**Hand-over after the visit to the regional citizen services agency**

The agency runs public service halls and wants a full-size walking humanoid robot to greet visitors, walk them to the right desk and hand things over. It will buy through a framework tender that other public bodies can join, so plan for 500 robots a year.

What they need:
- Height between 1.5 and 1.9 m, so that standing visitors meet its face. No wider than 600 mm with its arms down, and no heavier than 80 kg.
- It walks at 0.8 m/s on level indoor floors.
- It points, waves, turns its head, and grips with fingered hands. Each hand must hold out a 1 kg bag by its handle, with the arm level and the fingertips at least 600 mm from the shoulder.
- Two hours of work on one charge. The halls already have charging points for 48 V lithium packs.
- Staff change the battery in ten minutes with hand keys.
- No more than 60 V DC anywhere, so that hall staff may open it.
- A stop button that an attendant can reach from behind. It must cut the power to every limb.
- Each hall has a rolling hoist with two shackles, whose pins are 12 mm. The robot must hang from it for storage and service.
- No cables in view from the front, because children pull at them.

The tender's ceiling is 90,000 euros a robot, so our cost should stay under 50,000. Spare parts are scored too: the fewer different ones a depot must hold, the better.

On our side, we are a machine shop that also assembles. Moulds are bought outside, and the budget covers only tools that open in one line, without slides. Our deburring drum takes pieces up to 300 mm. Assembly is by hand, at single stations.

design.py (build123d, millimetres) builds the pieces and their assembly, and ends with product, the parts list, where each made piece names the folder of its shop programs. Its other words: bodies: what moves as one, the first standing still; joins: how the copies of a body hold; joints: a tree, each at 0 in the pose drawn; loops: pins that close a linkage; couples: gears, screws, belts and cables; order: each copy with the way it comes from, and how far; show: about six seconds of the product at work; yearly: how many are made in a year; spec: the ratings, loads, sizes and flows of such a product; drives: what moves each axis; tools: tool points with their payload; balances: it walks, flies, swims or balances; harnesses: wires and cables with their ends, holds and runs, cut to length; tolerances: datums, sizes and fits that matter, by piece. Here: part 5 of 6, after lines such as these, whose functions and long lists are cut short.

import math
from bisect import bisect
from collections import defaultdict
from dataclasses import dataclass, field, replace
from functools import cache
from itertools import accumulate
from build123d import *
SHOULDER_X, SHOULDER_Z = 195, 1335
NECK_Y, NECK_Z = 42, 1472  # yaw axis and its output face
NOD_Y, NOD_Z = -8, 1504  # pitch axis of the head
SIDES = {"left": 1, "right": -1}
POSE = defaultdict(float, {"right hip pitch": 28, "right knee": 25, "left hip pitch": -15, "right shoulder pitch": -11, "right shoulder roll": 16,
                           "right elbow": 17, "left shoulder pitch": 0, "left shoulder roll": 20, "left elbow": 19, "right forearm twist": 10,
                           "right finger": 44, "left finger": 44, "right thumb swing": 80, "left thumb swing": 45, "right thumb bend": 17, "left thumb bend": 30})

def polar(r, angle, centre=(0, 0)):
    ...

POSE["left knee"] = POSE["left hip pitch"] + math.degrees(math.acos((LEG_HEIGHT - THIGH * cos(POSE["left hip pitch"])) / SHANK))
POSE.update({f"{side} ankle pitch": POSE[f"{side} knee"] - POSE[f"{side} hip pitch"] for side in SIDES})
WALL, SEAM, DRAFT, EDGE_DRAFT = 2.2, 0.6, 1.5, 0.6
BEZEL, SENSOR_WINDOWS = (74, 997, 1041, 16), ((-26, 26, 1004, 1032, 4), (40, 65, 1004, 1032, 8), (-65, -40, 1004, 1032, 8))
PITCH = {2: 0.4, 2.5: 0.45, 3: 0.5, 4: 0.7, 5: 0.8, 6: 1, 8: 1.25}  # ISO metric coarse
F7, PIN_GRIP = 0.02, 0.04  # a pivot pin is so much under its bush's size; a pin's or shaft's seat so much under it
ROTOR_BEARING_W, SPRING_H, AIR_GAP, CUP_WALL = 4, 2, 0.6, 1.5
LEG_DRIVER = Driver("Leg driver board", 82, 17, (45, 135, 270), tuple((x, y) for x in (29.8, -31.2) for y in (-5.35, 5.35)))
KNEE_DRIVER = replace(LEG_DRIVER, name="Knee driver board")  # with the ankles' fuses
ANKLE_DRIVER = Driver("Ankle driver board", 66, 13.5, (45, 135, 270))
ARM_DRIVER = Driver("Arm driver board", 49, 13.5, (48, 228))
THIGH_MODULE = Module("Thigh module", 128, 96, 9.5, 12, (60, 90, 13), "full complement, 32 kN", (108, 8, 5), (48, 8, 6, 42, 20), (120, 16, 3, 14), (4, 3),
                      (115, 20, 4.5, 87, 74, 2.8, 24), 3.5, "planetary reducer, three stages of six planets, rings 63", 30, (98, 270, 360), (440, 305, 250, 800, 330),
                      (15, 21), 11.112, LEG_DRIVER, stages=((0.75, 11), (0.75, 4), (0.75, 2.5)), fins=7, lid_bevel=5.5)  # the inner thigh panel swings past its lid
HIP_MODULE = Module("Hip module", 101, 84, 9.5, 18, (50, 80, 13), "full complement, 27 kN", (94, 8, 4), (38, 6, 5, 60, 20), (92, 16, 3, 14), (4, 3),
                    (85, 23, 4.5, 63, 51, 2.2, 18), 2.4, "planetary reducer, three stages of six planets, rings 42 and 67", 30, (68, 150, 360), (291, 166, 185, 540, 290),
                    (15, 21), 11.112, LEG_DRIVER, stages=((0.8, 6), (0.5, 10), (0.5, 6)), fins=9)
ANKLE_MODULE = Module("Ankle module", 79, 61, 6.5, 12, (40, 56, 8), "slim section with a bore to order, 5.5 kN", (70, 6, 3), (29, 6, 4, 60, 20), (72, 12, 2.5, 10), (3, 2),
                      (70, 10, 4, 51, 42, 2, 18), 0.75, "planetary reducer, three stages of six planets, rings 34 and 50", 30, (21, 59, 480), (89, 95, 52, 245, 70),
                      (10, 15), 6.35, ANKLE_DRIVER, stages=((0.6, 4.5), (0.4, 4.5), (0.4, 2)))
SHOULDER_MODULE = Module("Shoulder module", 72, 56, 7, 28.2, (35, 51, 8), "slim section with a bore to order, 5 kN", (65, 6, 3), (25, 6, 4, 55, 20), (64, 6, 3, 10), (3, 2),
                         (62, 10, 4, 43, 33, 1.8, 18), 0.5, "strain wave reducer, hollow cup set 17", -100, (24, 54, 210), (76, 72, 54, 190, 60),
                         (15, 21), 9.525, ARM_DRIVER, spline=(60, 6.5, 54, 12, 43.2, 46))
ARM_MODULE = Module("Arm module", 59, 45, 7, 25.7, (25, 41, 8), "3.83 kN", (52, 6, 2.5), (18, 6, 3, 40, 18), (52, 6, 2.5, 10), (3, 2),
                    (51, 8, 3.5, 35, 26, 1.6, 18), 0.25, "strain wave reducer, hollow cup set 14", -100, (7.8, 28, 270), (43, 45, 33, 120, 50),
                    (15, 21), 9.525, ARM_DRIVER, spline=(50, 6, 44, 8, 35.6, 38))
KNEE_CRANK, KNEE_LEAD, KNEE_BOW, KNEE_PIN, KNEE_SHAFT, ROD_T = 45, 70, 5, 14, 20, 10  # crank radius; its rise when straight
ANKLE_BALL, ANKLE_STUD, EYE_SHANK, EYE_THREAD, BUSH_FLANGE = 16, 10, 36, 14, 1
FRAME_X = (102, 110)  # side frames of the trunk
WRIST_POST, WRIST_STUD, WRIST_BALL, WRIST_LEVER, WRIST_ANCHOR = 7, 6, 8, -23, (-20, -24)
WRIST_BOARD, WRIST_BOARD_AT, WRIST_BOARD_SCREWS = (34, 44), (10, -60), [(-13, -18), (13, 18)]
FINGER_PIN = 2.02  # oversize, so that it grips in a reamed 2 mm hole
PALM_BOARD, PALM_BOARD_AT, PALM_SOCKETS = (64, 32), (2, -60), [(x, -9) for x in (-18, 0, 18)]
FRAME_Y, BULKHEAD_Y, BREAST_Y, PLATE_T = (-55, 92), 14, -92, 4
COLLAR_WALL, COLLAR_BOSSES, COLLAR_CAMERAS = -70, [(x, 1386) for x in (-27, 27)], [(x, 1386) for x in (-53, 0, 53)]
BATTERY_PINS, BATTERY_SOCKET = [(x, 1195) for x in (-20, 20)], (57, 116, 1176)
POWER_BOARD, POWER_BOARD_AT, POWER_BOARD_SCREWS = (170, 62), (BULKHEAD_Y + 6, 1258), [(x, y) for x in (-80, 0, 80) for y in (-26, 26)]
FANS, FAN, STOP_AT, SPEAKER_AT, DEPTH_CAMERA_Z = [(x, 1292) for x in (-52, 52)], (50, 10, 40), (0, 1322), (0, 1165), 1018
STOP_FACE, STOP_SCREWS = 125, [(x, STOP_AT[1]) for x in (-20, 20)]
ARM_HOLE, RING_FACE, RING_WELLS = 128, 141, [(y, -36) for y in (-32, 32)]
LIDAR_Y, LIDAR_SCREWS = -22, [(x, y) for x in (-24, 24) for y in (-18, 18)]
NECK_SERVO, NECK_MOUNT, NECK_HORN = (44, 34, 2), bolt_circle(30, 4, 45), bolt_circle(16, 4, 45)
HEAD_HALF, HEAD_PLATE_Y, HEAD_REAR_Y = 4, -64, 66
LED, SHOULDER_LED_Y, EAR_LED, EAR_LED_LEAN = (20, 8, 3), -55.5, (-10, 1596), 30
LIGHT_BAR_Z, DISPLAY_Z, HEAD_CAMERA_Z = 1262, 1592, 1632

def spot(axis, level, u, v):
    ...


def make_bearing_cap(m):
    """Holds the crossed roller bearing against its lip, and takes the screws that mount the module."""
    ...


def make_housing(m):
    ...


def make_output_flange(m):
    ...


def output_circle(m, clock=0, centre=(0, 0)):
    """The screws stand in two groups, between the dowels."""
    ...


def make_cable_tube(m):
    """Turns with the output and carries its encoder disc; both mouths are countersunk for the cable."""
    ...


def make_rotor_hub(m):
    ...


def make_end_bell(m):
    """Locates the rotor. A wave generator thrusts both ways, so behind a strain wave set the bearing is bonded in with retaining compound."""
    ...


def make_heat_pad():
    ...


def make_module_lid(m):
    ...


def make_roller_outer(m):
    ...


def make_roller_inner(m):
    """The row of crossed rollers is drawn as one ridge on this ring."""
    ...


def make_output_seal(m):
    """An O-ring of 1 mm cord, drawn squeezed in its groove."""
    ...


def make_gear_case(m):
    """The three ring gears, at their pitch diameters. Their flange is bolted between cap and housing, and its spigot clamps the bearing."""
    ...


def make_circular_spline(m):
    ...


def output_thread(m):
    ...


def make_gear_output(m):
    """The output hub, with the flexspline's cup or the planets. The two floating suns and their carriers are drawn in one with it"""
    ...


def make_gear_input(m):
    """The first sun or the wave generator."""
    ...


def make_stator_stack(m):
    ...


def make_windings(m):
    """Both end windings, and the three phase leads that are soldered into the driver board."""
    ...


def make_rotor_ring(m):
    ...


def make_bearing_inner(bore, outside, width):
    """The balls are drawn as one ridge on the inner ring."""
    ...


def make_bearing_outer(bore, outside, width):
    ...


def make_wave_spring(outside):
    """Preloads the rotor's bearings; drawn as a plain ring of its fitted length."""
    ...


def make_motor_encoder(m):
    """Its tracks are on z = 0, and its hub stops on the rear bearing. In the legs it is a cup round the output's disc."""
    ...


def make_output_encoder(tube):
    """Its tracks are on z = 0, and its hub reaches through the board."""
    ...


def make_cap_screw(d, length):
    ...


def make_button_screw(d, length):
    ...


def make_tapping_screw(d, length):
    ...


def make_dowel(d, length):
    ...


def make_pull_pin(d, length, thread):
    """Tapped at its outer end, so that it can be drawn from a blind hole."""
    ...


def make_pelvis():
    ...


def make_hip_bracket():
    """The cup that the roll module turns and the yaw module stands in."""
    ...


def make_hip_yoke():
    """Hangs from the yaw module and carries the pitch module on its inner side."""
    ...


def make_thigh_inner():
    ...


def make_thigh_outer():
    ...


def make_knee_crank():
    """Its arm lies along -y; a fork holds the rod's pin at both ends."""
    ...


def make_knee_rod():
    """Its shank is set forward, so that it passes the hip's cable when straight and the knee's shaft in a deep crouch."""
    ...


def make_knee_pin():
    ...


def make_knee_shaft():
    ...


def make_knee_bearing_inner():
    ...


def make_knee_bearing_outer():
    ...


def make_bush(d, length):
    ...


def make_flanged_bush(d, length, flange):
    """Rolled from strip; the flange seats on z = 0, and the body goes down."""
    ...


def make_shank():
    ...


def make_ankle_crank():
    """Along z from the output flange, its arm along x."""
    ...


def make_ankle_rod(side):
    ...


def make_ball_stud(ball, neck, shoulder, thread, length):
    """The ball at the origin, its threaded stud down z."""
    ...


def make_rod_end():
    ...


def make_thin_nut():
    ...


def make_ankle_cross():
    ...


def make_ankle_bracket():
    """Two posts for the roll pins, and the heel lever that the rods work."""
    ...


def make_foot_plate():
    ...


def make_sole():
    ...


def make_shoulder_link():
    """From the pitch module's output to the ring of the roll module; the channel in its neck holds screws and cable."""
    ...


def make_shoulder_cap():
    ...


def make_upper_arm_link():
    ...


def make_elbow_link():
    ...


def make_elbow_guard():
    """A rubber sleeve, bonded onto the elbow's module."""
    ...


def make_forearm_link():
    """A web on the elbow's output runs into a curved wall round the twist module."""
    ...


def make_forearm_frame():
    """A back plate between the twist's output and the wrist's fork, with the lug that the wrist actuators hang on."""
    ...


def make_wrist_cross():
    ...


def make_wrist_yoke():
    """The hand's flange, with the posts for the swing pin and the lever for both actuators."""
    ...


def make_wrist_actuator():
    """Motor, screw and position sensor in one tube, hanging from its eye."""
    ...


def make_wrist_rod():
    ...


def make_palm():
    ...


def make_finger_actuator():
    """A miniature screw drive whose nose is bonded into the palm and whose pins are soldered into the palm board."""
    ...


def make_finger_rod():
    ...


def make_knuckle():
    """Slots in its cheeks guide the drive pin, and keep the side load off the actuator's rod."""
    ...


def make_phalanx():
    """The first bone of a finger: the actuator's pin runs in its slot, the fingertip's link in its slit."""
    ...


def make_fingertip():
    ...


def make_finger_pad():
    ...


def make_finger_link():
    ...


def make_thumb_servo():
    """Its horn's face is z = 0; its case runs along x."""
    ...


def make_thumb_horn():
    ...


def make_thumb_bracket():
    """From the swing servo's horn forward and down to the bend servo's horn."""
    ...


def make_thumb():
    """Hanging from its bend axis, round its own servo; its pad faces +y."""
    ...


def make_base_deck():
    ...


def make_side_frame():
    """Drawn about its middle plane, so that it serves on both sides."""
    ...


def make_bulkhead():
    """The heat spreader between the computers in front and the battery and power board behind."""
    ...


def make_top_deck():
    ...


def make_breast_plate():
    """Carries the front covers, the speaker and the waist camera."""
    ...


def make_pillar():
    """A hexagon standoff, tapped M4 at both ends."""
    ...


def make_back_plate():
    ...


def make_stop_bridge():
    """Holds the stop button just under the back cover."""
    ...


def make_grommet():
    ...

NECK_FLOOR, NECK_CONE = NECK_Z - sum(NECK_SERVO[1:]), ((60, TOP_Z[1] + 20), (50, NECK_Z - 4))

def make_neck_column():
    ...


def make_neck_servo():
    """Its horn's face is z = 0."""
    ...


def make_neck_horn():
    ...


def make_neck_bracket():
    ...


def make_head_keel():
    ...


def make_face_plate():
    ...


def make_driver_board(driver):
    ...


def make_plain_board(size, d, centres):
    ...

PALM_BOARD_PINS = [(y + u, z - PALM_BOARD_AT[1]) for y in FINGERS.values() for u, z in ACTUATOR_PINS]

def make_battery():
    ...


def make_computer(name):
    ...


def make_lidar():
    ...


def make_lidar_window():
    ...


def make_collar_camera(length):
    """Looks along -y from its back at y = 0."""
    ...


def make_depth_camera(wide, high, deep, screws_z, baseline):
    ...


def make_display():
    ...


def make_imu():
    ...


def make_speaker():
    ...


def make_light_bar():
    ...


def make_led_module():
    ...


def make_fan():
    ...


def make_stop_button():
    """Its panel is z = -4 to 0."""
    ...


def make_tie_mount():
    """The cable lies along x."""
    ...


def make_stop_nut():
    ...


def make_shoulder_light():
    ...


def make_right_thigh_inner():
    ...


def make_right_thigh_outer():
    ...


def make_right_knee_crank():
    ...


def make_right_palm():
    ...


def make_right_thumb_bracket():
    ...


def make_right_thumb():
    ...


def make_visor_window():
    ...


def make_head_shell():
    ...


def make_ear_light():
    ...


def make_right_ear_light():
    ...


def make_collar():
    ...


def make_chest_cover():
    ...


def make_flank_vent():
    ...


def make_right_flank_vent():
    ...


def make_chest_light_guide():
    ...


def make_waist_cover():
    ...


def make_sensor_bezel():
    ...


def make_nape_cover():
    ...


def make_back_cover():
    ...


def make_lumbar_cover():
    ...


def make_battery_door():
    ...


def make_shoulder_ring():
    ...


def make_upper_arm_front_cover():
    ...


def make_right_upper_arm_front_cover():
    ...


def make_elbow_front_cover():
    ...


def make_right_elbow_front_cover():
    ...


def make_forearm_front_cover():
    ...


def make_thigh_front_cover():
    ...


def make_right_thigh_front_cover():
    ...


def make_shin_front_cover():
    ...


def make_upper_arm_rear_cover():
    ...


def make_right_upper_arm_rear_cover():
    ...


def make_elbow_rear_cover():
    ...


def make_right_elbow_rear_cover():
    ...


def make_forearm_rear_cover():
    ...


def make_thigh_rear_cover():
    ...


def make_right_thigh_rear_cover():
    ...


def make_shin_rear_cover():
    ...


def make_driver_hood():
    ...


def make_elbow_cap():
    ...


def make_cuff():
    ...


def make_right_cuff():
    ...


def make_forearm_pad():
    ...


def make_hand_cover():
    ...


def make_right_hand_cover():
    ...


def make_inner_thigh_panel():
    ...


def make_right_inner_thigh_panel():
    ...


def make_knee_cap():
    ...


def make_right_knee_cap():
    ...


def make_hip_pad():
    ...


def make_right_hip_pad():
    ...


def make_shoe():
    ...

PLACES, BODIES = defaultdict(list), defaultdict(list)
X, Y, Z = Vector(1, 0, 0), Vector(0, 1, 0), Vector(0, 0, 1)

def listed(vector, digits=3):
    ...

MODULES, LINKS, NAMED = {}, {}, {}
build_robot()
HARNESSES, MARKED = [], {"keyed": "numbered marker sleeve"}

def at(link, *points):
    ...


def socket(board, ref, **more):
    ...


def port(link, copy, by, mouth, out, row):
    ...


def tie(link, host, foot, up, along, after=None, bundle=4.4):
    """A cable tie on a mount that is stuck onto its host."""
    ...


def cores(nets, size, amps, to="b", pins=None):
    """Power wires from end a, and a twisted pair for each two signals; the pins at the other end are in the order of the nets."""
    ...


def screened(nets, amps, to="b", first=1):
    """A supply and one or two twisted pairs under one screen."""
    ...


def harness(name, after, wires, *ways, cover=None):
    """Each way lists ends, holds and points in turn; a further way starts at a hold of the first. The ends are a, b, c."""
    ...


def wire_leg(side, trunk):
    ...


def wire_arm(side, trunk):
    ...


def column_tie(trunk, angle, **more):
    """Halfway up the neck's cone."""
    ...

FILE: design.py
def wire_trunk(trunk):
    motion, senses, power, last = "Motion computer-1", "Perception computer-1", "Power board-1", "@back plate"
    usb, top = "+5V GND DP DM", lambda by, x, y: port(trunk, senses, by, (x, y, 1260), Z, X)
    harness("battery", "Battery-1", [["GND", "a.1", "b.1", "AWG12 silicone black", 7], ["VBAT", "a.2", "b.2", "AWG12 silicone red", 7]],
            [socket(power, "J1"), *at(trunk, (0, 70, 1240), (14, 92, 1232), (36, 110, 1230), (54, 116, 1218)), port(trunk, "Battery-1", "XT60", BATTERY_SOCKET, Z, Y)])
    harness("battery bus", power, cores("CAN6H CAN6L", 28, 0.05),
            [port(trunk, motion, "JST GH 2", (40, -14, 1120), Z, X), *at(trunk, (48, -14, 1138), (68, -4, 1144)), tie(trunk, "Bulkhead-1", (74, BULKHEAD_Y - 8, 1160), -Y, Z),
             *at(trunk, (74, 2, 1180), (74, 30, 1192), (72, 96, 1196)),
             port(trunk, "Battery-1", "JST GH 2", (72, *BATTERY_SOCKET[1:]), Z, Y) | {"after": "Battery-1"}])
    harness("motion computer", power, cores("OUT6>+48V GND", 22, 0.8),
            [socket(power, "J7"), *at(trunk, (50, 60, 1246), (86, 40, 1240), (90, 26, 1200)), tie(trunk, "Bulkhead-1", (87, BULKHEAD_Y, 1160), Y, -Z),
             *at(trunk, (84, 17, 1140), (79, 9, 1125), (78, -6, 1114)), port(trunk, motion, "Micro-Fit 1x2", (55, -10, 1112), X, Y)])
    harness("buses", power, cores(" ".join(f"CAN{k}H CAN{k}L" for k in range(1, 6)), 28, 0.05),
            [socket(power, "J9"), *at(trunk, (74, 38, 1264), (92, 30, 1250)), tie(trunk, "Bulkhead-1", (95, BULKHEAD_Y, 1180), Y, -Z),
             *at(trunk, (90, 20, 1125), (80, 12, 1104), (74, -9, 1096)), port(trunk, motion, "JST GH 10", (55, -10, 1096), X, Y)])
    harness("perception computer", power, cores("OUT7>+48V GND", 22, 1.6),
            [socket(power, "J8"), *at(trunk, (28, 52, 1256), (22, 50, 1292), (18, 14, 1302), (18, -6, 1290)), top("Micro-Fit 1x2", 18, -8)])
    harness("network", power, [{"kind": "Cat6 slim patch cable", "d": 3.6, "from": "a", "to": "b"}],
            [port(trunk, motion, "RJ45", (-55, -12, 1100), -X, Y), *at(trunk, (-94, -12, 1112), (-98, -14, 1138), (-94, -12, 1164)), port(trunk, senses, "RJ45", (-55, -12, 1176), -X, Y)])
    harness("inertial unit", power, cores("+5V GND TX RX", 28, 0.1),
            [port(trunk, motion, "JST GH 4", (55, -14, 1042), X, Y), *at(trunk, (68, -24, 1038), (56, -54, 1030), (28, -62, 1024)), port(trunk, "Inertial unit-1", "JST GH 4", (11, -62, 1024), X, Y)])
    harness("stop button", last, cores("STOP GND", 26, 0.01),
            [socket(power, "J10"), *at(trunk, (12, 50, 1280), (2, 76, 1280)), tie(trunk, "Back plate-1", (0, FRAME_Y[1], 1302), -Y, Z) | {"after": last},
             *at(trunk, (0, 86, 1318)), port(trunk, "Emergency stop button-1", "solder", (0, STOP_FACE - 24, STOP_AT[1]), -Y, X)])
    for k, s in enumerate((-1, 1), 1):
        harness(f"fan {k}", last, cores("+12V GND", 28, 0.1), [socket(power, f"J{13 - k}"), *at(trunk.side(s), (56, 44, 1278), (36, 76, 1266), (18, 90, 1266), (18, 99, 1268), (19, 101, 1277)),
                                                                 port(trunk.side(s), f"Fan-{k}", "lead", (27, 101, 1280), -X, Z)])
    for x, z in COLLAR_CAMERAS:
        harness(f"collar camera at {x}", power, screened(usb, 0.2), [top("JST GH 4", x * 0.4, -38), *at(trunk, (x * 0.5, -48, 1320), (x, -52, z - 12), (x, -60, z)),
                                                                      port(trunk, NAMED["camera", x], "JST SH 4", (x, COLLAR_WALL, z), Y, X)])
    harness("lidar", power, screened("+12V GND TXP TXM RXP RXM", 0.6), [top("JST GH 6", -22, -24), *at(trunk, (-20, -20, 1300), (-18, 0, 1370), (-40, 22, 1388), (-46, 20, 1406), (-48, -14, 1408)),
                                                                        port(trunk, "Lidar-1", "JST GH 6", (-32.5, LIDAR_Y, 1407), -X, Y)])
    for side, s in SIDES.items():
        flank, ear = trunk.side(s), polar(LED[0] / 2, 180 + EAR_LED_LEAN, EAR_LED)
        harness(f"{side} shoulder light", power, cores("+5V GND", 28, 0.04),
                [top("JST GH 2", s * 44, -30), *at(flank, (50, -34, 1280), (84, -46, 1290)), tie(flank, NAMED[side, "frame"], (FRAME_X[0], -47, 1312), -X, Z, "Bulkhead-1"),
                 *at(flank, (97, -56, 1331), (108, -58, SHOULDER_Z)), port(flank, NAMED[side, "lamp"], "lead", (RING_FACE - WALL - LED[2], SHOULDER_LED_Y - 2, SHOULDER_Z), -X, Z)])
        harness(f"{side} ear light", power, cores("+5V GND", 28, 0.04),
                [port(flank, "Face display-1", "JST SH 2", (7, HEAD_PLATE_Y - PLATE_T, DISPLAY_Z), Y, X), *at(flank, (9, -42, 1585)),
                 port(flank, NAMED[side, "ear"], "lead", (HEAD_HALF + LED[2] / 2, *ear), (0, *polar(1, 180 + EAR_LED_LEAN)), (0, *polar(1, 90 + EAR_LED_LEAN)))])
    fork = tie(LINKS["head"], "Face plate-1", (20, HEAD_PLATE_Y, 1556), Y, Z, bundle=6.4)
    harness("head", power, screened(usb, 0.4) + screened("+5V GND DP2 DM2", 0.4, "c", 5),
            [top("JST GH 8", 22, -24), *at(trunk, (20, -20, 1300), (18, 0, 1370), (38, 24, 1388), (37, 21, 1405), (26, 14, 1418), (14, 10, 1430)), column_tie(trunk, -73, bundle=6.4),
             *at(trunk, (15, 8, 1478), (20, -12, 1508), (20, -54, 1530)), fork, *at(trunk, (34, -57, 1600), (38, -45, 1620), (31, -29, 1608), (20, -42, 1592)),
             port(trunk, "Face display-1", "JST SH 4", (18, HEAD_PLATE_Y - PLATE_T, DISPLAY_Z), Y, X) | MARKED],
            [fork, *at(trunk, (26, -54, 1590), (8, -50, 1622)), port(trunk, "Head depth camera-1", "JST SH 4", (0, HEAD_PLATE_Y - PLATE_T, HEAD_CAMERA_Z), Y, X) | MARKED])
    neck, fork = "OUT5>+48V GND CAN5H>CANH CAN5L>CANL", {"at": at(trunk, (-6, 44, 1360))[0], "along": [0, 0, 1]}
    harness("neck", power, cores(neck, 26, 0.6) + cores(neck, 26, 0.6, "c"),
            [socket(power, "J6", fitted_in_place=True), *at(trunk, (-13, 43, 1292)), fork, *at(trunk, (0, NECK_Y, 1396)), port(trunk, NAMED["neck yaw"], "lead", (0, NECK_Y, NECK_FLOOR), -Z, X)],
            [fork, *at(trunk, (-2, 74, 1383), (0, 82, 1398), (0, 76, 1422)), column_tie(trunk, 90), *at(trunk, (0, 68, 1476), (-2, 48, 1498), (-12, 26, NOD_Z)),
             port(trunk, NAMED["neck pitch"], "JST PH 4", (-14, NOD_Y + NECK_SERVO[0] / 2, NOD_Z), Y, X)])
    front = BREAST_Y - PLATE_T
    harness("speaker", last, cores("+SPEAKER GND", 26, 1), [port(trunk, senses, "JST PH 2", (55, -30, 1190), X, Y), *at(trunk, (76, -44, 1186), (62, -68, 1176), (16, -68, 1166)),
                                                             port(trunk, "Speaker-1", "solder", (0, front + 16, SPEAKER_AT[1]), Y, Z)])
    harness("waist camera", last, screened(usb, 0.5), [port(trunk, senses, "JST GH 4", (55, -30, 1165), X, Y), *at(trunk, (72, -44, 1150), (40, -66, 1100), (4, -80, 1042)),
                                                         port(trunk, "Waist depth camera-1", "JST SH 4", (0, front, 1025), Y, X)])
    harness("light bar", last, cores("+12V GND", 28, 0.2), [socket(power, "J13"), *at(trunk, (-72, 40, 1272), (-68, 30, 1296), (-48, 10, 1296), (-52, -40, 1284), (-36, -78, 1264)),
                                                            port(trunk, "Light bar-1", "lead", (-30, front, LIGHT_BAR_Z), Y, X)])


for limb, hand_of in SIDES.items():
    wire_leg(limb, LINKS["trunk"].side(hand_of))
    wire_arm(limb, LINKS["trunk"].side(hand_of))
wire_trunk(LINKS["trunk"])

# ================================================================ product
AL6061, AL7075, STEEL = "aluminium 6061-T6", "aluminium 7075-T6", "alloy steel 42CrMo4"
WHITE, GREY, GLOSS, BLUE, PAD, BLACK = "#dde1e4 paint", "#34373b paint", "#111214 plastic", "#2f5cff plastic", "#2f3235 plastic", "black anodised"
WRIST_ACTUATOR = "linear servo actuator 17 x 96 with ball ends, roller screw, stroke 38, 200 N, position sensor, 12 V 0.8 A"


def made(folder, material, finish):
    """White covers are moulded black, and painted outside."""
    return {"folder": folder, "material": material, "finish": finish, **({"inside": "black plastic"} if finish == WHITE and "PC" in material else {})}


def bought(name, material, finish, grams, **more):
    return {"bought": name, "material": material, "finish": finish, "grams": round(grams, 1), **more}


def tapped(axis, a, b, d, centres, male=False):
    return [{"male": male, "d": d, "pitch": PITCH[d], "from": listed(spot(axis, a, *c)), "to": listed(spot(axis, b, *c))} for c in centres]


def motor(m, part, material, finish):
    return bought(f"frameless torque motor {m.motor[0]} x {m.motor[1]}, {m.motor[6]} slots, rotor bore {m.motor[4]}, {m.torque} N m, wound for 48 V", material, finish, m.grams[part])


def reducer(m, share, **more):
    return bought(f"{m.gear}, {abs(m.ratio)} to 1, {m.rating[0]} N m", "alloy steel", "grey steel", m.grams[3] * share, **more)


def roller_bearing(m, share):
    return bought(f"crossed roller bearing {m.bore} x {m.race} x {m.roller[2]}, {m.bearing}", "bearing steel", "ground steel", m.grams[4] * share)


def encoder_wheel(pole, bore, grams):
    return bought(f"nonius magnet wheel of an absolute encoder, 32 and 31 pole pairs, poles of {pole}, bore {bore}", "steel with a bonded ferrite face", "blackened steel", grams)


def hardened_dowel(d, length):
    return bought(f"hardened dowel pin {d} m6 x {length}, steel, ISO 8734", "hardened steel, 60 HRC", "ground steel", 0.0062 * d * d * length)


def copies(name, piece):
    return [place * piece for place in PLACES[name]]


def pose(**angles):
    return {(name := key.replace("_", " ")): round(angle - POSE[name], 1) for key, angle in angles.items()}


def stride(ahead, behind):
    return {f"{side} {kind}": round(POSE[f"{drawn} {kind}"] - POSE[f"{side} {kind}"], 1)
            for side, drawn in ((ahead, "right"), (behind, "left")) for kind in ("hip pitch", "knee", "ankle pitch")}


SHOW = [
    {"move": pose(left_hip_pitch=34, left_knee=72, left_ankle_pitch=34, left_hip_roll=3, left_hip_yaw=6, left_ankle_roll=-3, right_hip_pitch=20, right_knee=40, right_ankle_pitch=20,
                  left_shoulder_pitch=-6, right_shoulder_pitch=4), "seconds": 0.9},
    {"move": stride("left", "right") | pose(left_hip_roll=0, left_hip_yaw=0, left_ankle_roll=0, left_shoulder_pitch=-18, right_shoulder_pitch=30, right_elbow=50), "seconds": 0.9},
    {"move": pose(right_hip_pitch=34, right_knee=72, right_ankle_pitch=34, right_hip_roll=3, right_hip_yaw=6, right_ankle_roll=-3, left_hip_pitch=20, left_knee=40, left_ankle_pitch=20,
                  left_shoulder_pitch=0, neck_yaw=-25, right_shoulder_pitch=75, right_shoulder_roll=35, right_arm_twist=20, right_elbow=95, right_forearm_twist=-55,
                  right_wrist_pitch=20), "seconds": 1.2},
    {"move": stride("right", "left") | pose(right_hip_roll=0, right_hip_yaw=0, right_ankle_roll=0, neck_pitch=10, right_arm_twist=-15, right_wrist_pitch=-20, right_wrist_swing=10,
                                            left_shoulder_pitch=25, left_shoulder_roll=12, left_arm_twist=15, left_elbow=65, left_forearm_twist=45), "seconds": 1.2},
]
SHOW.append({"move": {joint: 0 for move in SHOW for joint in move["move"]}, "seconds": 1.3})

if __name__ == "__main__":
    assembly = Compound(children=[
        *copies("Thigh module housing", make_housing(THIGH_MODULE)),  # Thigh module housing
        *copies("Thigh module bearing cap", make_bearing_cap(THIGH_MODULE)),  # Thigh module bearing cap
        *copies("Thigh module output flange", make_output_flange(THIGH_MODULE)),  # Thigh module output flange
        *copies("Thigh module rotor hub", make_rotor_hub(THIGH_MODULE)),  # Thigh module rotor hub
        *copies("Thigh module cable tube", make_cable_tube(THIGH_MODULE)),  # Thigh module cable tube
        *copies("Thigh module end bell", make_end_bell(THIGH_MODULE)),  # Thigh module end bell
        *copies("Thigh module lid", make_module_lid(THIGH_MODULE)),  # Thigh module lid
        *copies("Thigh module crossed roller bearing outer ring", make_roller_outer(THIGH_MODULE)),  # Thigh module crossed roller bearing outer ring
        *copies("Thigh module crossed roller bearing inner ring", make_roller_inner(THIGH_MODULE)),  # Thigh module crossed roller bearing inner ring
        *copies("Thigh module reducer case", make_gear_case(THIGH_MODULE)),  # Thigh module reducer case
        *copies("Thigh module reducer output", make_gear_output(THIGH_MODULE)),  # Thigh module reducer output
        *copies("Thigh module reducer input", make_gear_input(THIGH_MODULE)),  # Thigh module reducer input
        *copies("Thigh module motor stator", make_stator_stack(THIGH_MODULE)),  # Thigh module motor stator
        *copies("Thigh module motor windings", make_windings(THIGH_MODULE)),  # Thigh module motor windings
        *copies("Thigh module motor rotor", make_rotor_ring(THIGH_MODULE)),  # Thigh module motor rotor
        *copies("Thigh module O-ring", make_output_seal(THIGH_MODULE)),  # Thigh module O-ring
        *copies("Hip module housing", make_housing(HIP_MODULE)),  # Hip module housing
        *copies("Hip module bearing cap", make_bearing_cap(HIP_MODULE)),  # Hip module bearing cap
        *copies("Hip module output flange", make_output_flange(HIP_MODULE)),  # Hip module output flange
        *copies("Hip module rotor hub", make_rotor_hub(HIP_MODULE)),  # Hip module rotor hub
        *copies("Hip module cable tube", make_cable_tube(HIP_MODULE)),  # Hip module cable tube
        *copies("Hip module end bell", make_end_bell(HIP_MODULE)),  # Hip module end bell
        *copies("Hip module lid", make_module_lid(HIP_MODULE)),  # Hip module lid
        *copies("Hip module crossed roller bearing outer ring", make_roller_outer(HIP_MODULE)),  # Hip module crossed roller bearing outer ring
        *copies("Hip module crossed roller bearing inner ring", make_roller_inner(HIP_MODULE)),  # Hip module crossed roller bearing inner ring
        *copies("Hip module reducer case", make_gear_case(HIP_MODULE)),  # Hip module reducer case
        *copies("Hip module reducer output", make_gear_output(HIP_MODULE)),  # Hip module reducer output

        *copies("Hip module reducer input", make_gear_input(HIP_MODULE)),  # Hip module reducer input
        *copies("Hip module motor stator", make_stator_stack(HIP_MODULE)),  # Hip module motor stator
        *copies("Hip module motor windings", make_windings(HIP_MODULE)),  # Hip module motor windings
        *copies("Hip module motor rotor", make_rotor_ring(HIP_MODULE)),  # Hip module motor rotor
        *copies("Hip module O-ring", make_output_seal(HIP_MODULE)),  # Hip module O-ring
        *copies("Ankle module housing", make_housing(ANKLE_MODULE)),  # Ankle module housing
        *copies("Ankle module bearing cap", make_bearing_cap(ANKLE_MODULE)),  # Ankle module bearing cap
        *copies("Ankle module output flange", make_output_flange(ANKLE_MODULE)),  # Ankle module output flange
        *copies("Ankle module rotor hub", make_rotor_hub(ANKLE_MODULE)),  # Ankle module rotor hub
        *copies("Ankle module cable tube", make_cable_tube(ANKLE_MODULE)),  # Ankle module cable tube
        *copies("Ankle module end bell", make_end_bell(ANKLE_MODULE)),  # Ankle module end bell
        *copies("Ankle module crossed roller bearing outer ring", make_roller_outer(ANKLE_MODULE)),  # Ankle module crossed roller bearing outer ring
        *copies("Ankle module crossed roller bearing inner ring", make_roller_inner(ANKLE_MODULE)),  # Ankle module crossed roller bearing inner ring
        *copies("Ankle module reducer case", make_gear_case(ANKLE_MODULE)),  # Ankle module reducer case
        *copies("Ankle module reducer output", make_gear_output(ANKLE_MODULE)),  # Ankle module reducer output
        *copies("Ankle module reducer input", make_gear_input(ANKLE_MODULE)),  # Ankle module reducer input
        *copies("Ankle module motor stator", make_stator_stack(ANKLE_MODULE)),  # Ankle module motor stator
        *copies("Ankle module motor windings", make_windings(ANKLE_MODULE)),  # Ankle module motor windings
        *copies("Ankle module motor rotor", make_rotor_ring(ANKLE_MODULE)),  # Ankle module motor rotor
        *copies("Ankle module O-ring", make_output_seal(ANKLE_MODULE)),  # Ankle module O-ring
        *copies("Shoulder module housing", make_housing(SHOULDER_MODULE)),  # Shoulder module housing
        *copies("Shoulder module bearing cap", make_bearing_cap(SHOULDER_MODULE)),  # Shoulder module bearing cap
        *copies("Shoulder module output flange", make_output_flange(SHOULDER_MODULE)),  # Shoulder module output flange
        *copies("Shoulder module rotor hub", make_rotor_hub(SHOULDER_MODULE)),  # Shoulder module rotor hub
        *copies("Shoulder module cable tube", make_cable_tube(SHOULDER_MODULE)),  # Shoulder module cable tube
        *copies("Shoulder module end bell", make_end_bell(SHOULDER_MODULE)),  # Shoulder module end bell
        *copies("Shoulder module crossed roller bearing outer ring", make_roller_outer(SHOULDER_MODULE)),  # Shoulder module crossed roller bearing outer ring
        *copies("Shoulder module crossed roller bearing inner ring", make_roller_inner(SHOULDER_MODULE)),  # Shoulder module crossed roller bearing inner ring
        *copies("Shoulder module reducer case", make_circular_spline(SHOULDER_MODULE)),  # Shoulder module reducer case
        *copies("Shoulder module reducer output", make_gear_output(SHOULDER_MODULE)),  # Shoulder module reducer output
        *copies("Shoulder module reducer input", make_gear_input(SHOULDER_MODULE)),  # Shoulder module reducer input
        *copies("Shoulder module motor stator", make_stator_stack(SHOULDER_MODULE)),  # Shoulder module motor stator
        *copies("Shoulder module motor windings", make_windings(SHOULDER_MODULE)),  # Shoulder module motor windings
        *copies("Shoulder module motor rotor", make_rotor_ring(SHOULDER_MODULE)),  # Shoulder module motor rotor
        *copies("Shoulder module O-ring", make_output_seal(SHOULDER_MODULE)),  # Shoulder module O-ring
        *copies("Arm module housing", make_housing(ARM_MODULE)),  # Arm module housing
        *copies("Arm module bearing cap", make_bearing_cap(ARM_MODULE)),  # Arm module bearing cap
        *copies("Arm module output flange", make_output_flange(ARM_MODULE)),  # Arm module output flange
        *copies("Arm module rotor hub", make_rotor_hub(ARM_MODULE)),  # Arm module rotor hub
        *copies("Arm module cable tube", make_cable_tube(ARM_MODULE)),  # Arm module cable tube
        *copies("Arm module end bell", make_end_bell(ARM_MODULE)),  # Arm module end bell
        *copies("Arm module crossed roller bearing outer ring", make_roller_outer(ARM_MODULE)),  # Arm module crossed roller bearing outer ring
        *copies("Arm module crossed roller bearing inner ring", make_roller_inner(ARM_MODULE)),  # Arm module crossed roller bearing inner ring
        *copies("Arm module reducer case", make_circular_spline(ARM_MODULE)),  # Arm module reducer case
        *copies("Arm module reducer output", make_gear_output(ARM_MODULE)),  # Arm module reducer output
        *copies("Arm module reducer input", make_gear_input(ARM_MODULE)),  # Arm module reducer input
        *copies("Arm module motor stator", make_stator_stack(ARM_MODULE)),  # Arm module motor stator
        *copies("Arm module motor windings", make_windings(ARM_MODULE)),  # Arm module motor windings
        *copies("Arm module motor rotor", make_rotor_ring(ARM_MODULE)),  # Arm module motor rotor
        *copies("Arm module O-ring", make_output_seal(ARM_MODULE)),  # Arm module O-ring
        *copies("Rotor bearing 10 outer ring", make_bearing_outer(10, 15, ROTOR_BEARING_W)),  # Rotor bearing 10 outer ring
        *copies("Rotor bearing 10 inner ring", make_bearing_inner(10, 15, ROTOR_BEARING_W)),  # Rotor bearing 10 inner ring
        *copies("Rotor bearing 15 outer ring", make_bearing_outer(15, 21, ROTOR_BEARING_W)),  # Rotor bearing 15 outer ring
        *copies("Rotor bearing 15 inner ring", make_bearing_inner(15, 21, ROTOR_BEARING_W)),  # Rotor bearing 15 inner ring
        *copies("Wave spring 21", make_wave_spring(21)),  # Wave spring 21
        *copies("Wave spring 15", make_wave_spring(15)),  # Wave spring 15
        *copies("Motor encoder cup 15", make_motor_encoder(THIGH_MODULE)),  # Motor encoder cup 15
        *copies("Motor encoder cup 10", make_motor_encoder(ANKLE_MODULE)),  # Motor encoder cup 10
        *copies("Motor encoder disc 15", make_motor_encoder(ARM_MODULE)),  # Motor encoder disc 15
        *copies("Output encoder disc 11", make_output_encoder(THIGH_MODULE.tube)),  # Output encoder disc 11
        *copies("Output encoder disc 10", make_output_encoder(ARM_MODULE.tube)),  # Output encoder disc 10
        *copies("Output encoder disc 6", make_output_encoder(ANKLE_MODULE.tube)),  # Output encoder disc 6
        *copies("Thermal pad", make_heat_pad()),  # Thermal pad
        *copies("Knee bearing outer ring", make_knee_bearing_outer()),  # Knee bearing outer ring
        *copies("Knee bearing inner ring", make_knee_bearing_inner()),  # Knee bearing inner ring
        *copies("Leg driver board", make_driver_board(LEG_DRIVER)),  # Leg driver board
        *copies("Knee driver board", make_driver_board(KNEE_DRIVER)),  # Knee driver board
        *copies("Ankle driver board", make_driver_board(ANKLE_DRIVER)),  # Ankle driver board
        *copies("Arm driver board", make_driver_board(ARM_DRIVER)),  # Arm driver board
        *copies("Power board", make_plain_board(POWER_BOARD, 3.2, POWER_BOARD_SCREWS)),  # Power board
        *copies("Wrist board", make_plain_board(WRIST_BOARD, 2.2, WRIST_BOARD_SCREWS)),  # Wrist board
        *copies("Palm board", make_plain_board(PALM_BOARD, 0.8, PALM_BOARD_PINS)),  # Palm board
        *copies("Pelvis", make_pelvis()),  # Pelvis
        *copies("Hip bracket", make_hip_bracket()),  # Hip bracket
        *copies("Hip yoke", make_hip_yoke()),  # Hip yoke
        *copies("Left inner thigh half", make_thigh_inner()),  # Left inner thigh half
        *copies("Right inner thigh half", make_right_thigh_inner()),  # Right inner thigh half
        *copies("Left outer thigh half", make_thigh_outer()),  # Left outer thigh half
        *copies("Right outer thigh half", make_right_thigh_outer()),  # Right outer thigh half
        *copies("Left knee crank", make_knee_crank()),  # Left knee crank
        *copies("Right knee crank", make_right_knee_crank()),  # Right knee crank
        *copies("Knee rod", make_knee_rod()),  # Knee rod
        *copies("Knee shaft", make_knee_shaft()),  # Knee shaft
        *copies("Shank", make_shank()),  # Shank
        *copies("Ankle crank", make_ankle_crank()),  # Ankle crank
        *copies("Ankle cross", make_ankle_cross()),  # Ankle cross
        *copies("Ankle bracket", make_ankle_bracket()),  # Ankle bracket
        *copies("Foot plate", make_foot_plate()),  # Foot plate
        *copies("Long ankle rod", make_ankle_rod(1)),  # Long ankle rod
        *copies("Short ankle rod", make_ankle_rod(-1)),  # Short ankle rod
        *copies("Sole", make_sole()),  # Sole
        *copies("Ankle ball joint eye", make_rod_end()),  # Ankle ball joint eye
        *copies("Ankle ball joint stud", make_ball_stud(ANKLE_BALL, 7.6, ANKLE_STUD, 8, 9)),  # Ankle ball joint stud
        *copies("Lock nut", make_thin_nut()),  # Lock nut
        *copies("Flanged bush 8x9.5", make_flanged_bush(8, 9.5, 15)),  # Flanged bush 8x9.5
        *copies("Flanged bush 10x7", make_flanged_bush(10, 7, 18)),  # Flanged bush 10x7
        *copies("Ankle roll pin", make_pull_pin(8 - F7, 20, 4)),  # Ankle roll pin
        *copies("Ankle pitch pin", make_pull_pin(10 - F7, 16, 4)),  # Ankle pitch pin
        *copies("Plain bush 14x10", make_bush(KNEE_PIN, ROD_T)),  # Plain bush 14x10
        *copies("Knee pin", make_knee_pin()),  # Knee pin
        *copies("Shoulder link", make_shoulder_link()),  # Shoulder link
        *copies("Shoulder cap", make_shoulder_cap()),  # Shoulder cap
        *copies("Upper arm link", make_upper_arm_link()),  # Upper arm link
        *copies("Elbow link", make_elbow_link()),  # Elbow link
        *copies("Forearm link", make_forearm_link()),  # Forearm link
        *copies("Forearm frame", make_forearm_frame()),  # Forearm frame
        *copies("Wrist cross", make_wrist_cross()),  # Wrist cross
        *copies("Wrist yoke", make_wrist_yoke()),  # Wrist yoke
        *copies("Elbow guard", make_elbow_guard()),  # Elbow guard
        *copies("Wrist actuator", make_wrist_actuator()),  # Wrist actuator
        *copies("Wrist actuator rod", make_wrist_rod()),  # Wrist actuator rod
        *copies("Wrist ball stud", make_ball_stud(WRIST_BALL, 3.2, WRIST_STUD, 3, 6)),  # Wrist ball stud
        *copies("Left palm", make_palm()),  # Left palm
        *copies("Right palm", make_right_palm()),  # Right palm
        *copies("Left thumb bracket", make_thumb_bracket()),  # Left thumb bracket
        *copies("Right thumb bracket", make_right_thumb_bracket()),  # Right thumb bracket
        *copies("Left thumb", make_thumb()),  # Left thumb
        *copies("Right thumb", make_right_thumb()),  # Right thumb
        *copies("Knuckle", make_knuckle()),  # Knuckle
        *copies("Finger phalanx", make_phalanx()),  # Finger phalanx
        *copies("Fingertip", make_fingertip()),  # Fingertip
        *copies("Finger drive pin", make_dowel(2 - 0.03, 16)),  # Finger drive pin
        *copies("Finger pin 2x8", make_dowel(FINGER_PIN, 8)),  # Finger pin 2x8
        *copies("Finger pin 2x16", make_dowel(FINGER_PIN, 16)),  # Finger pin 2x16
        *copies("Finger link", make_finger_link()),  # Finger link
        *copies("Finger pad", make_finger_pad()),  # Finger pad
        *copies("Finger actuator", make_finger_actuator()),  # Finger actuator
        *copies("Finger actuator rod", make_finger_rod()),  # Finger actuator rod
        *copies("Thumb servo", make_thumb_servo()),  # Thumb servo
        *copies("Thumb servo horn", make_thumb_horn()),  # Thumb servo horn
        *copies("Base deck", make_base_deck()),  # Base deck
        *copies("Side frame", make_side_frame()),  # Side frame
        *copies("Bulkhead", make_bulkhead()),  # Bulkhead
        *copies("Top deck", make_top_deck()),  # Top deck
        *copies("Breast plate", make_breast_plate()),  # Breast plate
        *copies("Back plate", make_back_plate()),  # Back plate
        *copies("Stop button bridge", make_stop_bridge()),  # Stop button bridge
        *copies("Rubber grommet", make_grommet()),  # Rubber grommet
        *copies("Face plate", make_face_plate()),  # Face plate
        *copies("Head keel", make_head_keel()),  # Head keel
        *copies("Neck bracket", make_neck_bracket()),  # Neck bracket
        *copies("Neck column", make_neck_column()),  # Neck column
        *copies("Pillar", make_pillar()),  # Pillar
        *copies("Neck servo", make_neck_servo()),  # Neck servo
        *copies("Neck servo horn", make_neck_horn()),  # Neck servo horn
        *copies("Battery", make_battery()),  # Battery
        *copies("Motion computer", make_computer("Motion computer")),  # Motion computer
        *copies("Perception computer", make_computer("Perception computer")),  # Perception computer
        *copies("Lidar", make_lidar()),  # Lidar
        *copies("Lidar window", make_lidar_window()),  # Lidar window
        *copies("Fisheye camera", make_collar_camera(20)),  # Fisheye camera
        *copies("Colour camera", make_collar_camera(24)),  # Colour camera
        *copies("Waist depth camera", make_depth_camera(124, 24, 22, 4, sum(SENSOR_WINDOWS[1][:2]))),  # Waist depth camera
        *copies("Head depth camera", make_depth_camera(64, 18, 18, 0, 40)),  # Head depth camera
        *copies("Face display", make_display()),  # Face display
        *copies("Inertial unit", make_imu()),  # Inertial unit
        *copies("Speaker", make_speaker()),  # Speaker
        *copies("Light bar", make_light_bar()),  # Light bar
        *copies("LED module", make_led_module()),  # LED module
        *copies("Cable tie mount", make_tie_mount()),  # Cable tie mount
        *copies("Fan", make_fan()),  # Fan
        *copies("Emergency stop button", make_stop_button()),  # Emergency stop button
        *copies("Stop button nut", make_stop_nut()),  # Stop button nut
        *copies("Visor window", make_visor_window()),  # Visor window
        *copies("Head shell", make_head_shell()),  # Head shell
        *copies("Left ear light", make_ear_light()),  # Left ear light
        *copies("Right ear light", make_right_ear_light()),  # Right ear light
        *copies("Collar", make_collar()),  # Collar
        *copies("Chest cover", make_chest_cover()),  # Chest cover
        *copies("Chest light guide", make_chest_light_guide()),  # Chest light guide
        *copies("Waist cover", make_waist_cover()),  # Waist cover
        *copies("Sensor bezel", make_sensor_bezel()),  # Sensor bezel
        *copies("Nape cover", make_nape_cover()),  # Nape cover
        *copies("Back cover", make_back_cover()),  # Back cover
        *copies("Left flank vent", make_flank_vent()),  # Left flank vent
        *copies("Right flank vent", make_right_flank_vent()),  # Right flank vent
        *copies("Lumbar cover", make_lumbar_cover()),  # Lumbar cover
        *copies("Battery door", make_battery_door()),  # Battery door
        *copies("Shoulder ring", make_shoulder_ring()),  # Shoulder ring
        *copies("Shoulder light guide", make_shoulder_light()),  # Shoulder light guide
        *copies("Left upper arm front cover", make_upper_arm_front_cover()),  # Left upper arm front cover
        *copies("Right upper arm front cover", make_right_upper_arm_front_cover()),  # Right upper arm front cover
        *copies("Left elbow front cover", make_elbow_front_cover()),  # Left elbow front cover
        *copies("Right elbow front cover", make_right_elbow_front_cover()),  # Right elbow front cover
        *copies("Forearm front cover", make_forearm_front_cover()),  # Forearm front cover
        *copies("Left thigh front cover", make_thigh_front_cover()),  # Left thigh front cover
        *copies("Right thigh front cover", make_right_thigh_front_cover()),  # Right thigh front cover
        *copies("Shin front cover", make_shin_front_cover()),  # Shin front cover
        *copies("Left upper arm rear cover", make_upper_arm_rear_cover()),  # Left upper arm rear cover
        *copies("Right upper arm rear cover", make_right_upper_arm_rear_cover()),  # Right upper arm rear cover
        *copies("Left elbow rear cover", make_elbow_rear_cover()),  # Left elbow rear cover
        *copies("Right elbow rear cover", make_right_elbow_rear_cover()),  # Right elbow rear cover
        *copies("Forearm rear cover", make_forearm_rear_cover()),  # Forearm rear cover
        *copies("Left thigh rear cover", make_thigh_rear_cover()),  # Left thigh rear cover
        *copies("Right thigh rear cover", make_right_thigh_rear_cover()),  # Right thigh rear cover
        *copies("Shin rear cover", make_shin_rear_cover()),  # Shin rear cover
        *copies("Elbow cap", make_elbow_cap()),  # Elbow cap
        *copies("Driver hood", make_driver_hood()),  # Driver hood
        *copies("Left cuff", make_cuff()),  # Left cuff
        *copies("Right cuff", make_right_cuff()),  # Right cuff
        *copies("Forearm pad", make_forearm_pad()),  # Forearm pad
        *copies("Left hand cover", make_hand_cover()),  # Left hand cover
        *copies("Right hand cover", make_right_hand_cover()),  # Right hand cover
        *copies("Left inner thigh panel", make_inner_thigh_panel()),  # Left inner thigh panel
        *copies("Right inner thigh panel", make_right_inner_thigh_panel()),  # Right inner thigh panel
        *copies("Left knee cap", make_knee_cap()),  # Left knee cap
        *copies("Right knee cap", make_right_knee_cap()),  # Right knee cap
        *copies("Left hip pad", make_hip_pad()),  # Left hip pad
        *copies("Right hip pad", make_right_hip_pad()),  # Right hip pad
        *copies("Shoe", make_shoe()),  # Shoe
        *copies("Cap screw M2x6, lock patch", make_cap_screw(2, 6)),  # Cap screw M2x6, lock patch
        *copies("Cap screw M2x8, lock patch", make_cap_screw(2, 8)),  # Cap screw M2x8, lock patch
        *copies("Cap screw M2x16, lock patch", make_cap_screw(2, 16)),  # Cap screw M2x16, lock patch
        *copies("Cap screw M2.5x10, lock patch", make_cap_screw(2.5, 10)),  # Cap screw M2.5x10, lock patch
        *copies("Cap screw M3x10, lock patch", make_cap_screw(3, 10)),  # Cap screw M3x10, lock patch
        *copies("Cap screw M3x14, lock patch", make_cap_screw(3, 14)),  # Cap screw M3x14, lock patch
        *copies("Cap screw M3x20, lock patch", make_cap_screw(3, 20)),  # Cap screw M3x20, lock patch
        *copies("Cap screw M3x25, lock patch", make_cap_screw(3, 25)),  # Cap screw M3x25, lock patch
        *copies("Cap screw M3x50, lock patch", make_cap_screw(3, 50)),  # Cap screw M3x50, lock patch
        *copies("Cap screw M4x20, lock patch", make_cap_screw(4, 20)),  # Cap screw M4x20, lock patch
        *copies("Cap screw M5x25, lock patch", make_cap_screw(5, 25)),  # Cap screw M5x25, lock patch
        *copies("Cap screw M5x35, lock patch", make_cap_screw(5, 35)),  # Cap screw M5x35, lock patch
        *copies("Button screw M3x6, lock patch", make_button_screw(3, 6)),  # Button screw M3x6, lock patch
        *copies("Button screw M3x8, lock patch", make_button_screw(3, 8)),  # Button screw M3x8, lock patch
        *copies("Button screw M3x10, lock patch", make_button_screw(3, 10)),  # Button screw M3x10, lock patch
        *copies("Button screw M3x12, lock patch", make_button_screw(3, 12)),  # Button screw M3x12, lock patch
        *copies("Button screw M4x12, lock patch", make_button_screw(4, 12)),  # Button screw M4x12, lock patch
        *copies("Button screw M4x16, lock patch", make_button_screw(4, 16)),  # Button screw M4x16, lock patch
        *copies("Button screw M4x20, lock patch", make_button_screw(4, 20)),  # Button screw M4x20, lock patch
        *copies("Button screw M5x12, lock patch", make_button_screw(5, 12)),  # Button screw M5x12, lock patch
        *copies("Button screw M5x16, lock patch", make_button_screw(5, 16)),  # Button screw M5x16, lock patch
        *copies("Button screw M6x16, lock patch", make_button_screw(6, 16)),  # Button screw M6x16, lock patch
        *copies("Button screw M6x20, lock patch", make_button_screw(6, 20)),  # Button screw M6x20, lock patch
        *copies("Tapping screw 2.9x13", make_tapping_screw(2.9, 13)),  # Tapping screw 2.9x13
        *copies("Tapping screw 2.9x25", make_tapping_screw(2.9, 25)),  # Tapping screw 2.9x25
        *copies("Dowel 5x16", make_dowel(5, 16)),  # Dowel 5x16
        *copies("Pull dowel 4x35", make_pull_pin(4, 35, 2.5)),  # Pull dowel 4x35
        *copies("Pull dowel 5x10", make_pull_pin(5, 10, 2.5)),  # Pull dowel 5x10
        *copies("Hardened dowel 3x18", make_dowel(3, 18)),  # Hardened dowel 3x18
        *copies("Hardened dowel 4x20", make_dowel(4, 20)),  # Hardened dowel 4x20
        *copies("Hardened dowel 5x20", make_dowel(5, 20)),  # Hardened dowel 5x20
        *copies("Hardened dowel 6x20", make_dowel(6, 20)),  # Hardened dowel 6x20
        *copies("Hardened dowel 8x24", make_dowel(8, 24)),  # Hardened dowel 8x24
    ])

product = {
    "name": "Full-size walking humanoid robot",
    "yearly": 500,
    "pieces": {
        "Thigh module housing": made("thigh_module_housing", AL7075, BLACK),
        "Thigh module bearing cap": made("thigh_module_bearing_cap", AL7075, BLACK),
        "Thigh module output flange": made("thigh_module_output_flange", AL7075, "aluminium"),
        "Thigh module rotor hub": made("thigh_module_rotor_hub", AL7075, "aluminium"),
        "Thigh module cable tube": made("thigh_module_cable_tube", "stainless steel 304", "stainless steel"),
        "Thigh module end bell": made("thigh_module_end_bell", AL6061, BLACK),
        "Thigh module lid": made("thigh_module_lid", "PC-ABS V0", "black plastic"),
        "Thigh module crossed roller bearing outer ring": roller_bearing(THIGH_MODULE, 0.55),
        "Thigh module crossed roller bearing inner ring": roller_bearing(THIGH_MODULE, 0.45),
        "Thigh module reducer case": reducer(THIGH_MODULE, 0.45),
        "Thigh module reducer output": reducer(THIGH_MODULE, 0.525, threads=tapped("z", 0, output_thread(THIGH_MODULE), THIGH_MODULE.output[2], output_circle(THIGH_MODULE))),
        "Thigh module reducer input": reducer(THIGH_MODULE, 0.025),
        "Thigh module motor stator": motor(THIGH_MODULE, 0, "laminated silicon steel", "steel"),
        "Thigh module motor windings": motor(THIGH_MODULE, 1, "copper, potted", "copper"),
        "Thigh module motor rotor": motor(THIGH_MODULE, 2, "steel ring with neodymium magnets", "nickel"),
        "Thigh module O-ring": bought(f"O-ring {THIGH_MODULE.lip - 2} x 1, NBR 70", "rubber NBR", "black rubber", 0.2),
        "Hip module housing": made("hip_module_housing", AL7075, BLACK),
        "Hip module bearing cap": made("hip_module_bearing_cap", AL7075, BLACK),
        "Hip module output flange": made("hip_module_output_flange", AL7075, "aluminium"),
        "Hip module rotor hub": made("hip_module_rotor_hub", AL7075, "aluminium"),
        "Hip module cable tube": made("hip_module_cable_tube", "stainless steel 304", "stainless steel"),
        "Hip module end bell": made("hip_module_end_bell", AL6061, BLACK),
        "Hip module lid": made("hip_module_lid", "PC-ABS V0", "black plastic"),
        "Hip module crossed roller bearing outer ring": roller_bearing(HIP_MODULE, 0.55),
        "Hip module crossed roller bearing inner ring": roller_bearing(HIP_MODULE, 0.45),
        "Hip module reducer case": reducer(HIP_MODULE, 0.45),
        "Hip module reducer output": reducer(HIP_MODULE, 0.535, threads=tapped("z", 0, output_thread(HIP_MODULE), HIP_MODULE.output[2], output_circle(HIP_MODULE))),
        "Hip module reducer input": reducer(HIP_MODULE, 0.015),
        "Hip module motor stator": motor(HIP_MODULE, 0, "laminated silicon steel", "steel"),
        "Hip module motor windings": motor(HIP_MODULE, 1, "copper, potted", "copper"),
        "Hip module motor rotor": motor(HIP_MODULE, 2, "steel ring with neodymium magnets", "nickel"),
        "Hip module O-ring": bought(f"O-ring {HIP_MODULE.lip - 2} x 1, NBR 70", "rubber NBR", "black rubber", 0.2),
        "Ankle module housing": made("ankle_module_housing", AL6061, BLACK),
        "Ankle module bearing cap": made("ankle_module_bearing_cap", AL7075, BLACK),
        "Ankle module output flange": made("ankle_module_output_flange", AL7075, "aluminium"),
        "Ankle module rotor hub": made("ankle_module_rotor_hub", AL7075, "aluminium"),
        "Ankle module cable tube": made("ankle_module_cable_tube", "stainless steel 304", "stainless steel"),
        "Ankle module end bell": made("ankle_module_end_bell", AL6061, BLACK),
        "Ankle module crossed roller bearing outer ring": roller_bearing(ANKLE_MODULE, 0.55),
        "Ankle module crossed roller bearing inner ring": roller_bearing(ANKLE_MODULE, 0.45),
        "Ankle module reducer case": reducer(ANKLE_MODULE, 0.45),
        "Ankle module reducer output": reducer(ANKLE_MODULE, 0.535, threads=tapped("z", 0, output_thread(ANKLE_MODULE), ANKLE_MODULE.output[2], output_circle(ANKLE_MODULE))),
        "Ankle module reducer input": reducer(ANKLE_MODULE, 0.015),
        "Ankle module motor stator": motor(ANKLE_MODULE, 0, "laminated silicon steel", "steel"),
        "Ankle module motor windings": motor(ANKLE_MODULE, 1, "copper, potted", "copper"),
        "Ankle module motor rotor": motor(ANKLE_MODULE, 2, "steel ring with neodymium magnets", "nickel"),
        "Ankle module O-ring": bought(f"O-ring {ANKLE_MODULE.lip - 2} x 1, NBR 70", "rubber NBR", "black rubber", 0.2),
        "Shoulder module housing": made("shoulder_module_housing", AL6061, BLACK),
        "Shoulder module bearing cap": made("shoulder_module_bearing_cap", AL7075, BLACK),
        "Shoulder module output flange": made("shoulder_module_output_flange", AL7075, "aluminium"),
        "Shoulder module rotor hub": made("shoulder_module_rotor_hub", AL7075, "aluminium"),
        "Shoulder module cable tube": made("shoulder_module_cable_tube", "stainless steel 304", "stainless steel"),
        "Shoulder module end bell": made("shoulder_module_end_bell", AL6061, BLACK),
        "Shoulder module crossed roller bearing outer ring": roller_bearing(SHOULDER_MODULE, 0.55),
        "Shoulder module crossed roller bearing inner ring": roller_bearing(SHOULDER_MODULE, 0.45),
        "Shoulder module reducer case": reducer(SHOULDER_MODULE, 0.45),
        "Shoulder module reducer output": reducer(SHOULDER_MODULE, 0.45, threads=tapped("z", 0, output_thread(SHOULDER_MODULE), SHOULDER_MODULE.output[2], output_circle(SHOULDER_MODULE))),
        "Shoulder module reducer input": reducer(SHOULDER_MODULE, 0.1),
        "Shoulder module motor stator": motor(SHOULDER_MODULE, 0, "laminated silicon steel", "steel"),
        "Shoulder module motor windings": motor(SHOULDER_MODULE, 1, "copper, potted", "copper"),
        "Shoulder module motor rotor": motor(SHOULDER_MODULE, 2, "steel ring with neodymium magnets", "nickel"),
        "Shoulder module O-ring": bought(f"O-ring {SHOULDER_MODULE.lip - 2} x 1, NBR 70", "rubber NBR", "black rubber", 0.2),
        "Arm module housing": made("arm_module_housing", AL6061, BLACK),
        "Arm module bearing cap": made("arm_module_bearing_cap", AL7075, BLACK),
        "Arm module output flange": made("arm_module_output_flange", AL7075, "aluminium"),
        "Arm module rotor hub": made("arm_module_rotor_hub", AL7075, "aluminium"),
        "Arm module cable tube": made("arm_module_cable_tube", "stainless steel 304", "stainless steel"),
        "Arm module end bell": made("arm_module_end_bell", AL6061, BLACK),
        "Arm module crossed roller bearing outer ring": roller_bearing(ARM_MODULE, 0.55),
        "Arm module crossed roller bearing inner ring": roller_bearing(ARM_MODULE, 0.45),
        "Arm module reducer case": reducer(ARM_MODULE, 0.45),
        "Arm module reducer output": reducer(ARM_MODULE, 0.45, threads=tapped("z", 0, output_thread(ARM_MODULE), ARM_MODULE.output[2], output_circle(ARM_MODULE))),
        "Arm module reducer input": reducer(ARM_MODULE, 0.1),
        "Arm module motor stator": motor(ARM_MODULE, 0, "laminated silicon steel", "steel"),
        "Arm module motor windings": motor(ARM_MODULE, 1, "copper, potted", "copper"),
        "Arm module motor rotor": motor(ARM_MODULE, 2, "steel ring with neodymium magnets", "nickel"),
        "Arm module O-ring": bought(f"O-ring {ARM_MODULE.lip - 2} x 1, NBR 70", "rubber NBR", "black rubber", 0.2),
        "Rotor bearing 10 outer ring": bought("thin section ball bearing 6700-2RS, 10 x 15 x 4", "bearing steel", "ground steel", 0.9),
        "Rotor bearing 10 inner ring": bought("thin section ball bearing 6700-2RS, 10 x 15 x 4", "bearing steel", "ground steel", 0.9),
        "Rotor bearing 15 outer ring": bought("thin section ball bearing 6702-2RS, 15 x 21 x 4", "bearing steel", "ground steel", 1.7),
        "Rotor bearing 15 inner ring": bought("thin section ball bearing 6702-2RS, 15 x 21 x 4", "bearing steel", "ground steel", 1.7),
        "Wave spring 21": bought("crest-to-crest wave spring for a 21 bore, free length 3.5, 30 N at 2", "spring steel", "steel", 0.3),
        "Wave spring 15": bought("crest-to-crest wave spring for a 15 bore, free length 3.5, 15 N at 2", "spring steel", "steel", 0.2),
        "Motor encoder cup 15": encoder_wheel(2, 15, 15),
        "Motor encoder cup 10": encoder_wheel(2, 10, 16),
        "Motor encoder disc 15": encoder_wheel(1.28, 15, 5),
        "Output encoder disc 11": encoder_wheel(1.28, 11.1, 6),
        "Output encoder disc 10": encoder_wheel(1.28, 9.5, 6),
        "Output encoder disc 6": encoder_wheel(1.28, 6.35, 6),
        "Thermal pad": bought("self-adhesive insulating thermal gap pad 28 x 10, 1.25 thick and squeezed to 1, 6 W/m K", "silicone", "grey rubber", 1),
        "Knee bearing outer ring": {"bought": "BEARING 6004"},
        "Knee bearing inner ring": {"bought": "BEARING 6004"},
        "Leg driver board": made("leg_driver_board", "FR4", "green"),
        "Knee driver board": made("knee_driver_board", "FR4", "green"),
        "Ankle driver board": made("ankle_driver_board", "FR4", "green"),
        "Arm driver board": made("arm_driver_board", "FR4", "green"),
        "Power board": made("power_board", "FR4", "green"),
        "Wrist board": made("wrist_board", "FR4", "green"),
        "Palm board": made("palm_board", "FR4", "green"),
        "Pelvis": made("pelvis", AL6061, BLACK),
        "Hip bracket": made("hip_bracket", AL7075, BLACK),
        "Hip yoke": made("hip_yoke", AL7075, BLACK),
        "Left inner thigh half": made("left_inner_thigh_half", AL7075, BLACK),
        "Right inner thigh half": made("right_inner_thigh_half", AL7075, BLACK),
        "Left outer thigh half": made("left_outer_thigh_half", AL7075, BLACK),
        "Right outer thigh half": made("right_outer_thigh_half", AL7075, BLACK),
        "Left knee crank": made("left_knee_crank", STEEL, "blackened steel"),
        "Right knee crank": made("right_knee_crank", STEEL, "blackened steel"),
        "Knee rod": made("knee_rod", STEEL, "blackened steel"),
        "Knee shaft": made("knee_shaft", STEEL, "blackened steel"),
        "Shank": made("shank", AL7075, BLACK),
        "Ankle crank": made("ankle_crank", STEEL, "blackened steel"),
        "Ankle cross": made("ankle_cross", STEEL, "blackened steel"),
        "Ankle bracket": made("ankle_bracket", AL7075, BLACK),
        "Foot plate": made("foot_plate", AL7075, BLACK),
        "Long ankle rod": made("long_ankle_rod", "stainless steel 304", "stainless steel"),
        "Short ankle rod": made("short_ankle_rod", "stainless steel 304", "stainless steel"),
        "Sole": made("sole", "rubber NR", "black rubber"),
        "Ankle ball joint eye": bought("ball joint rod end M8 with stud, ball 16, tilts 34 degrees, 3 kN", "steel", "zinc steel", 30, threads=tapped("z", -EYE_SHANK, EYE_THREAD + 2 - EYE_SHANK, 8, [(0, 0)])),
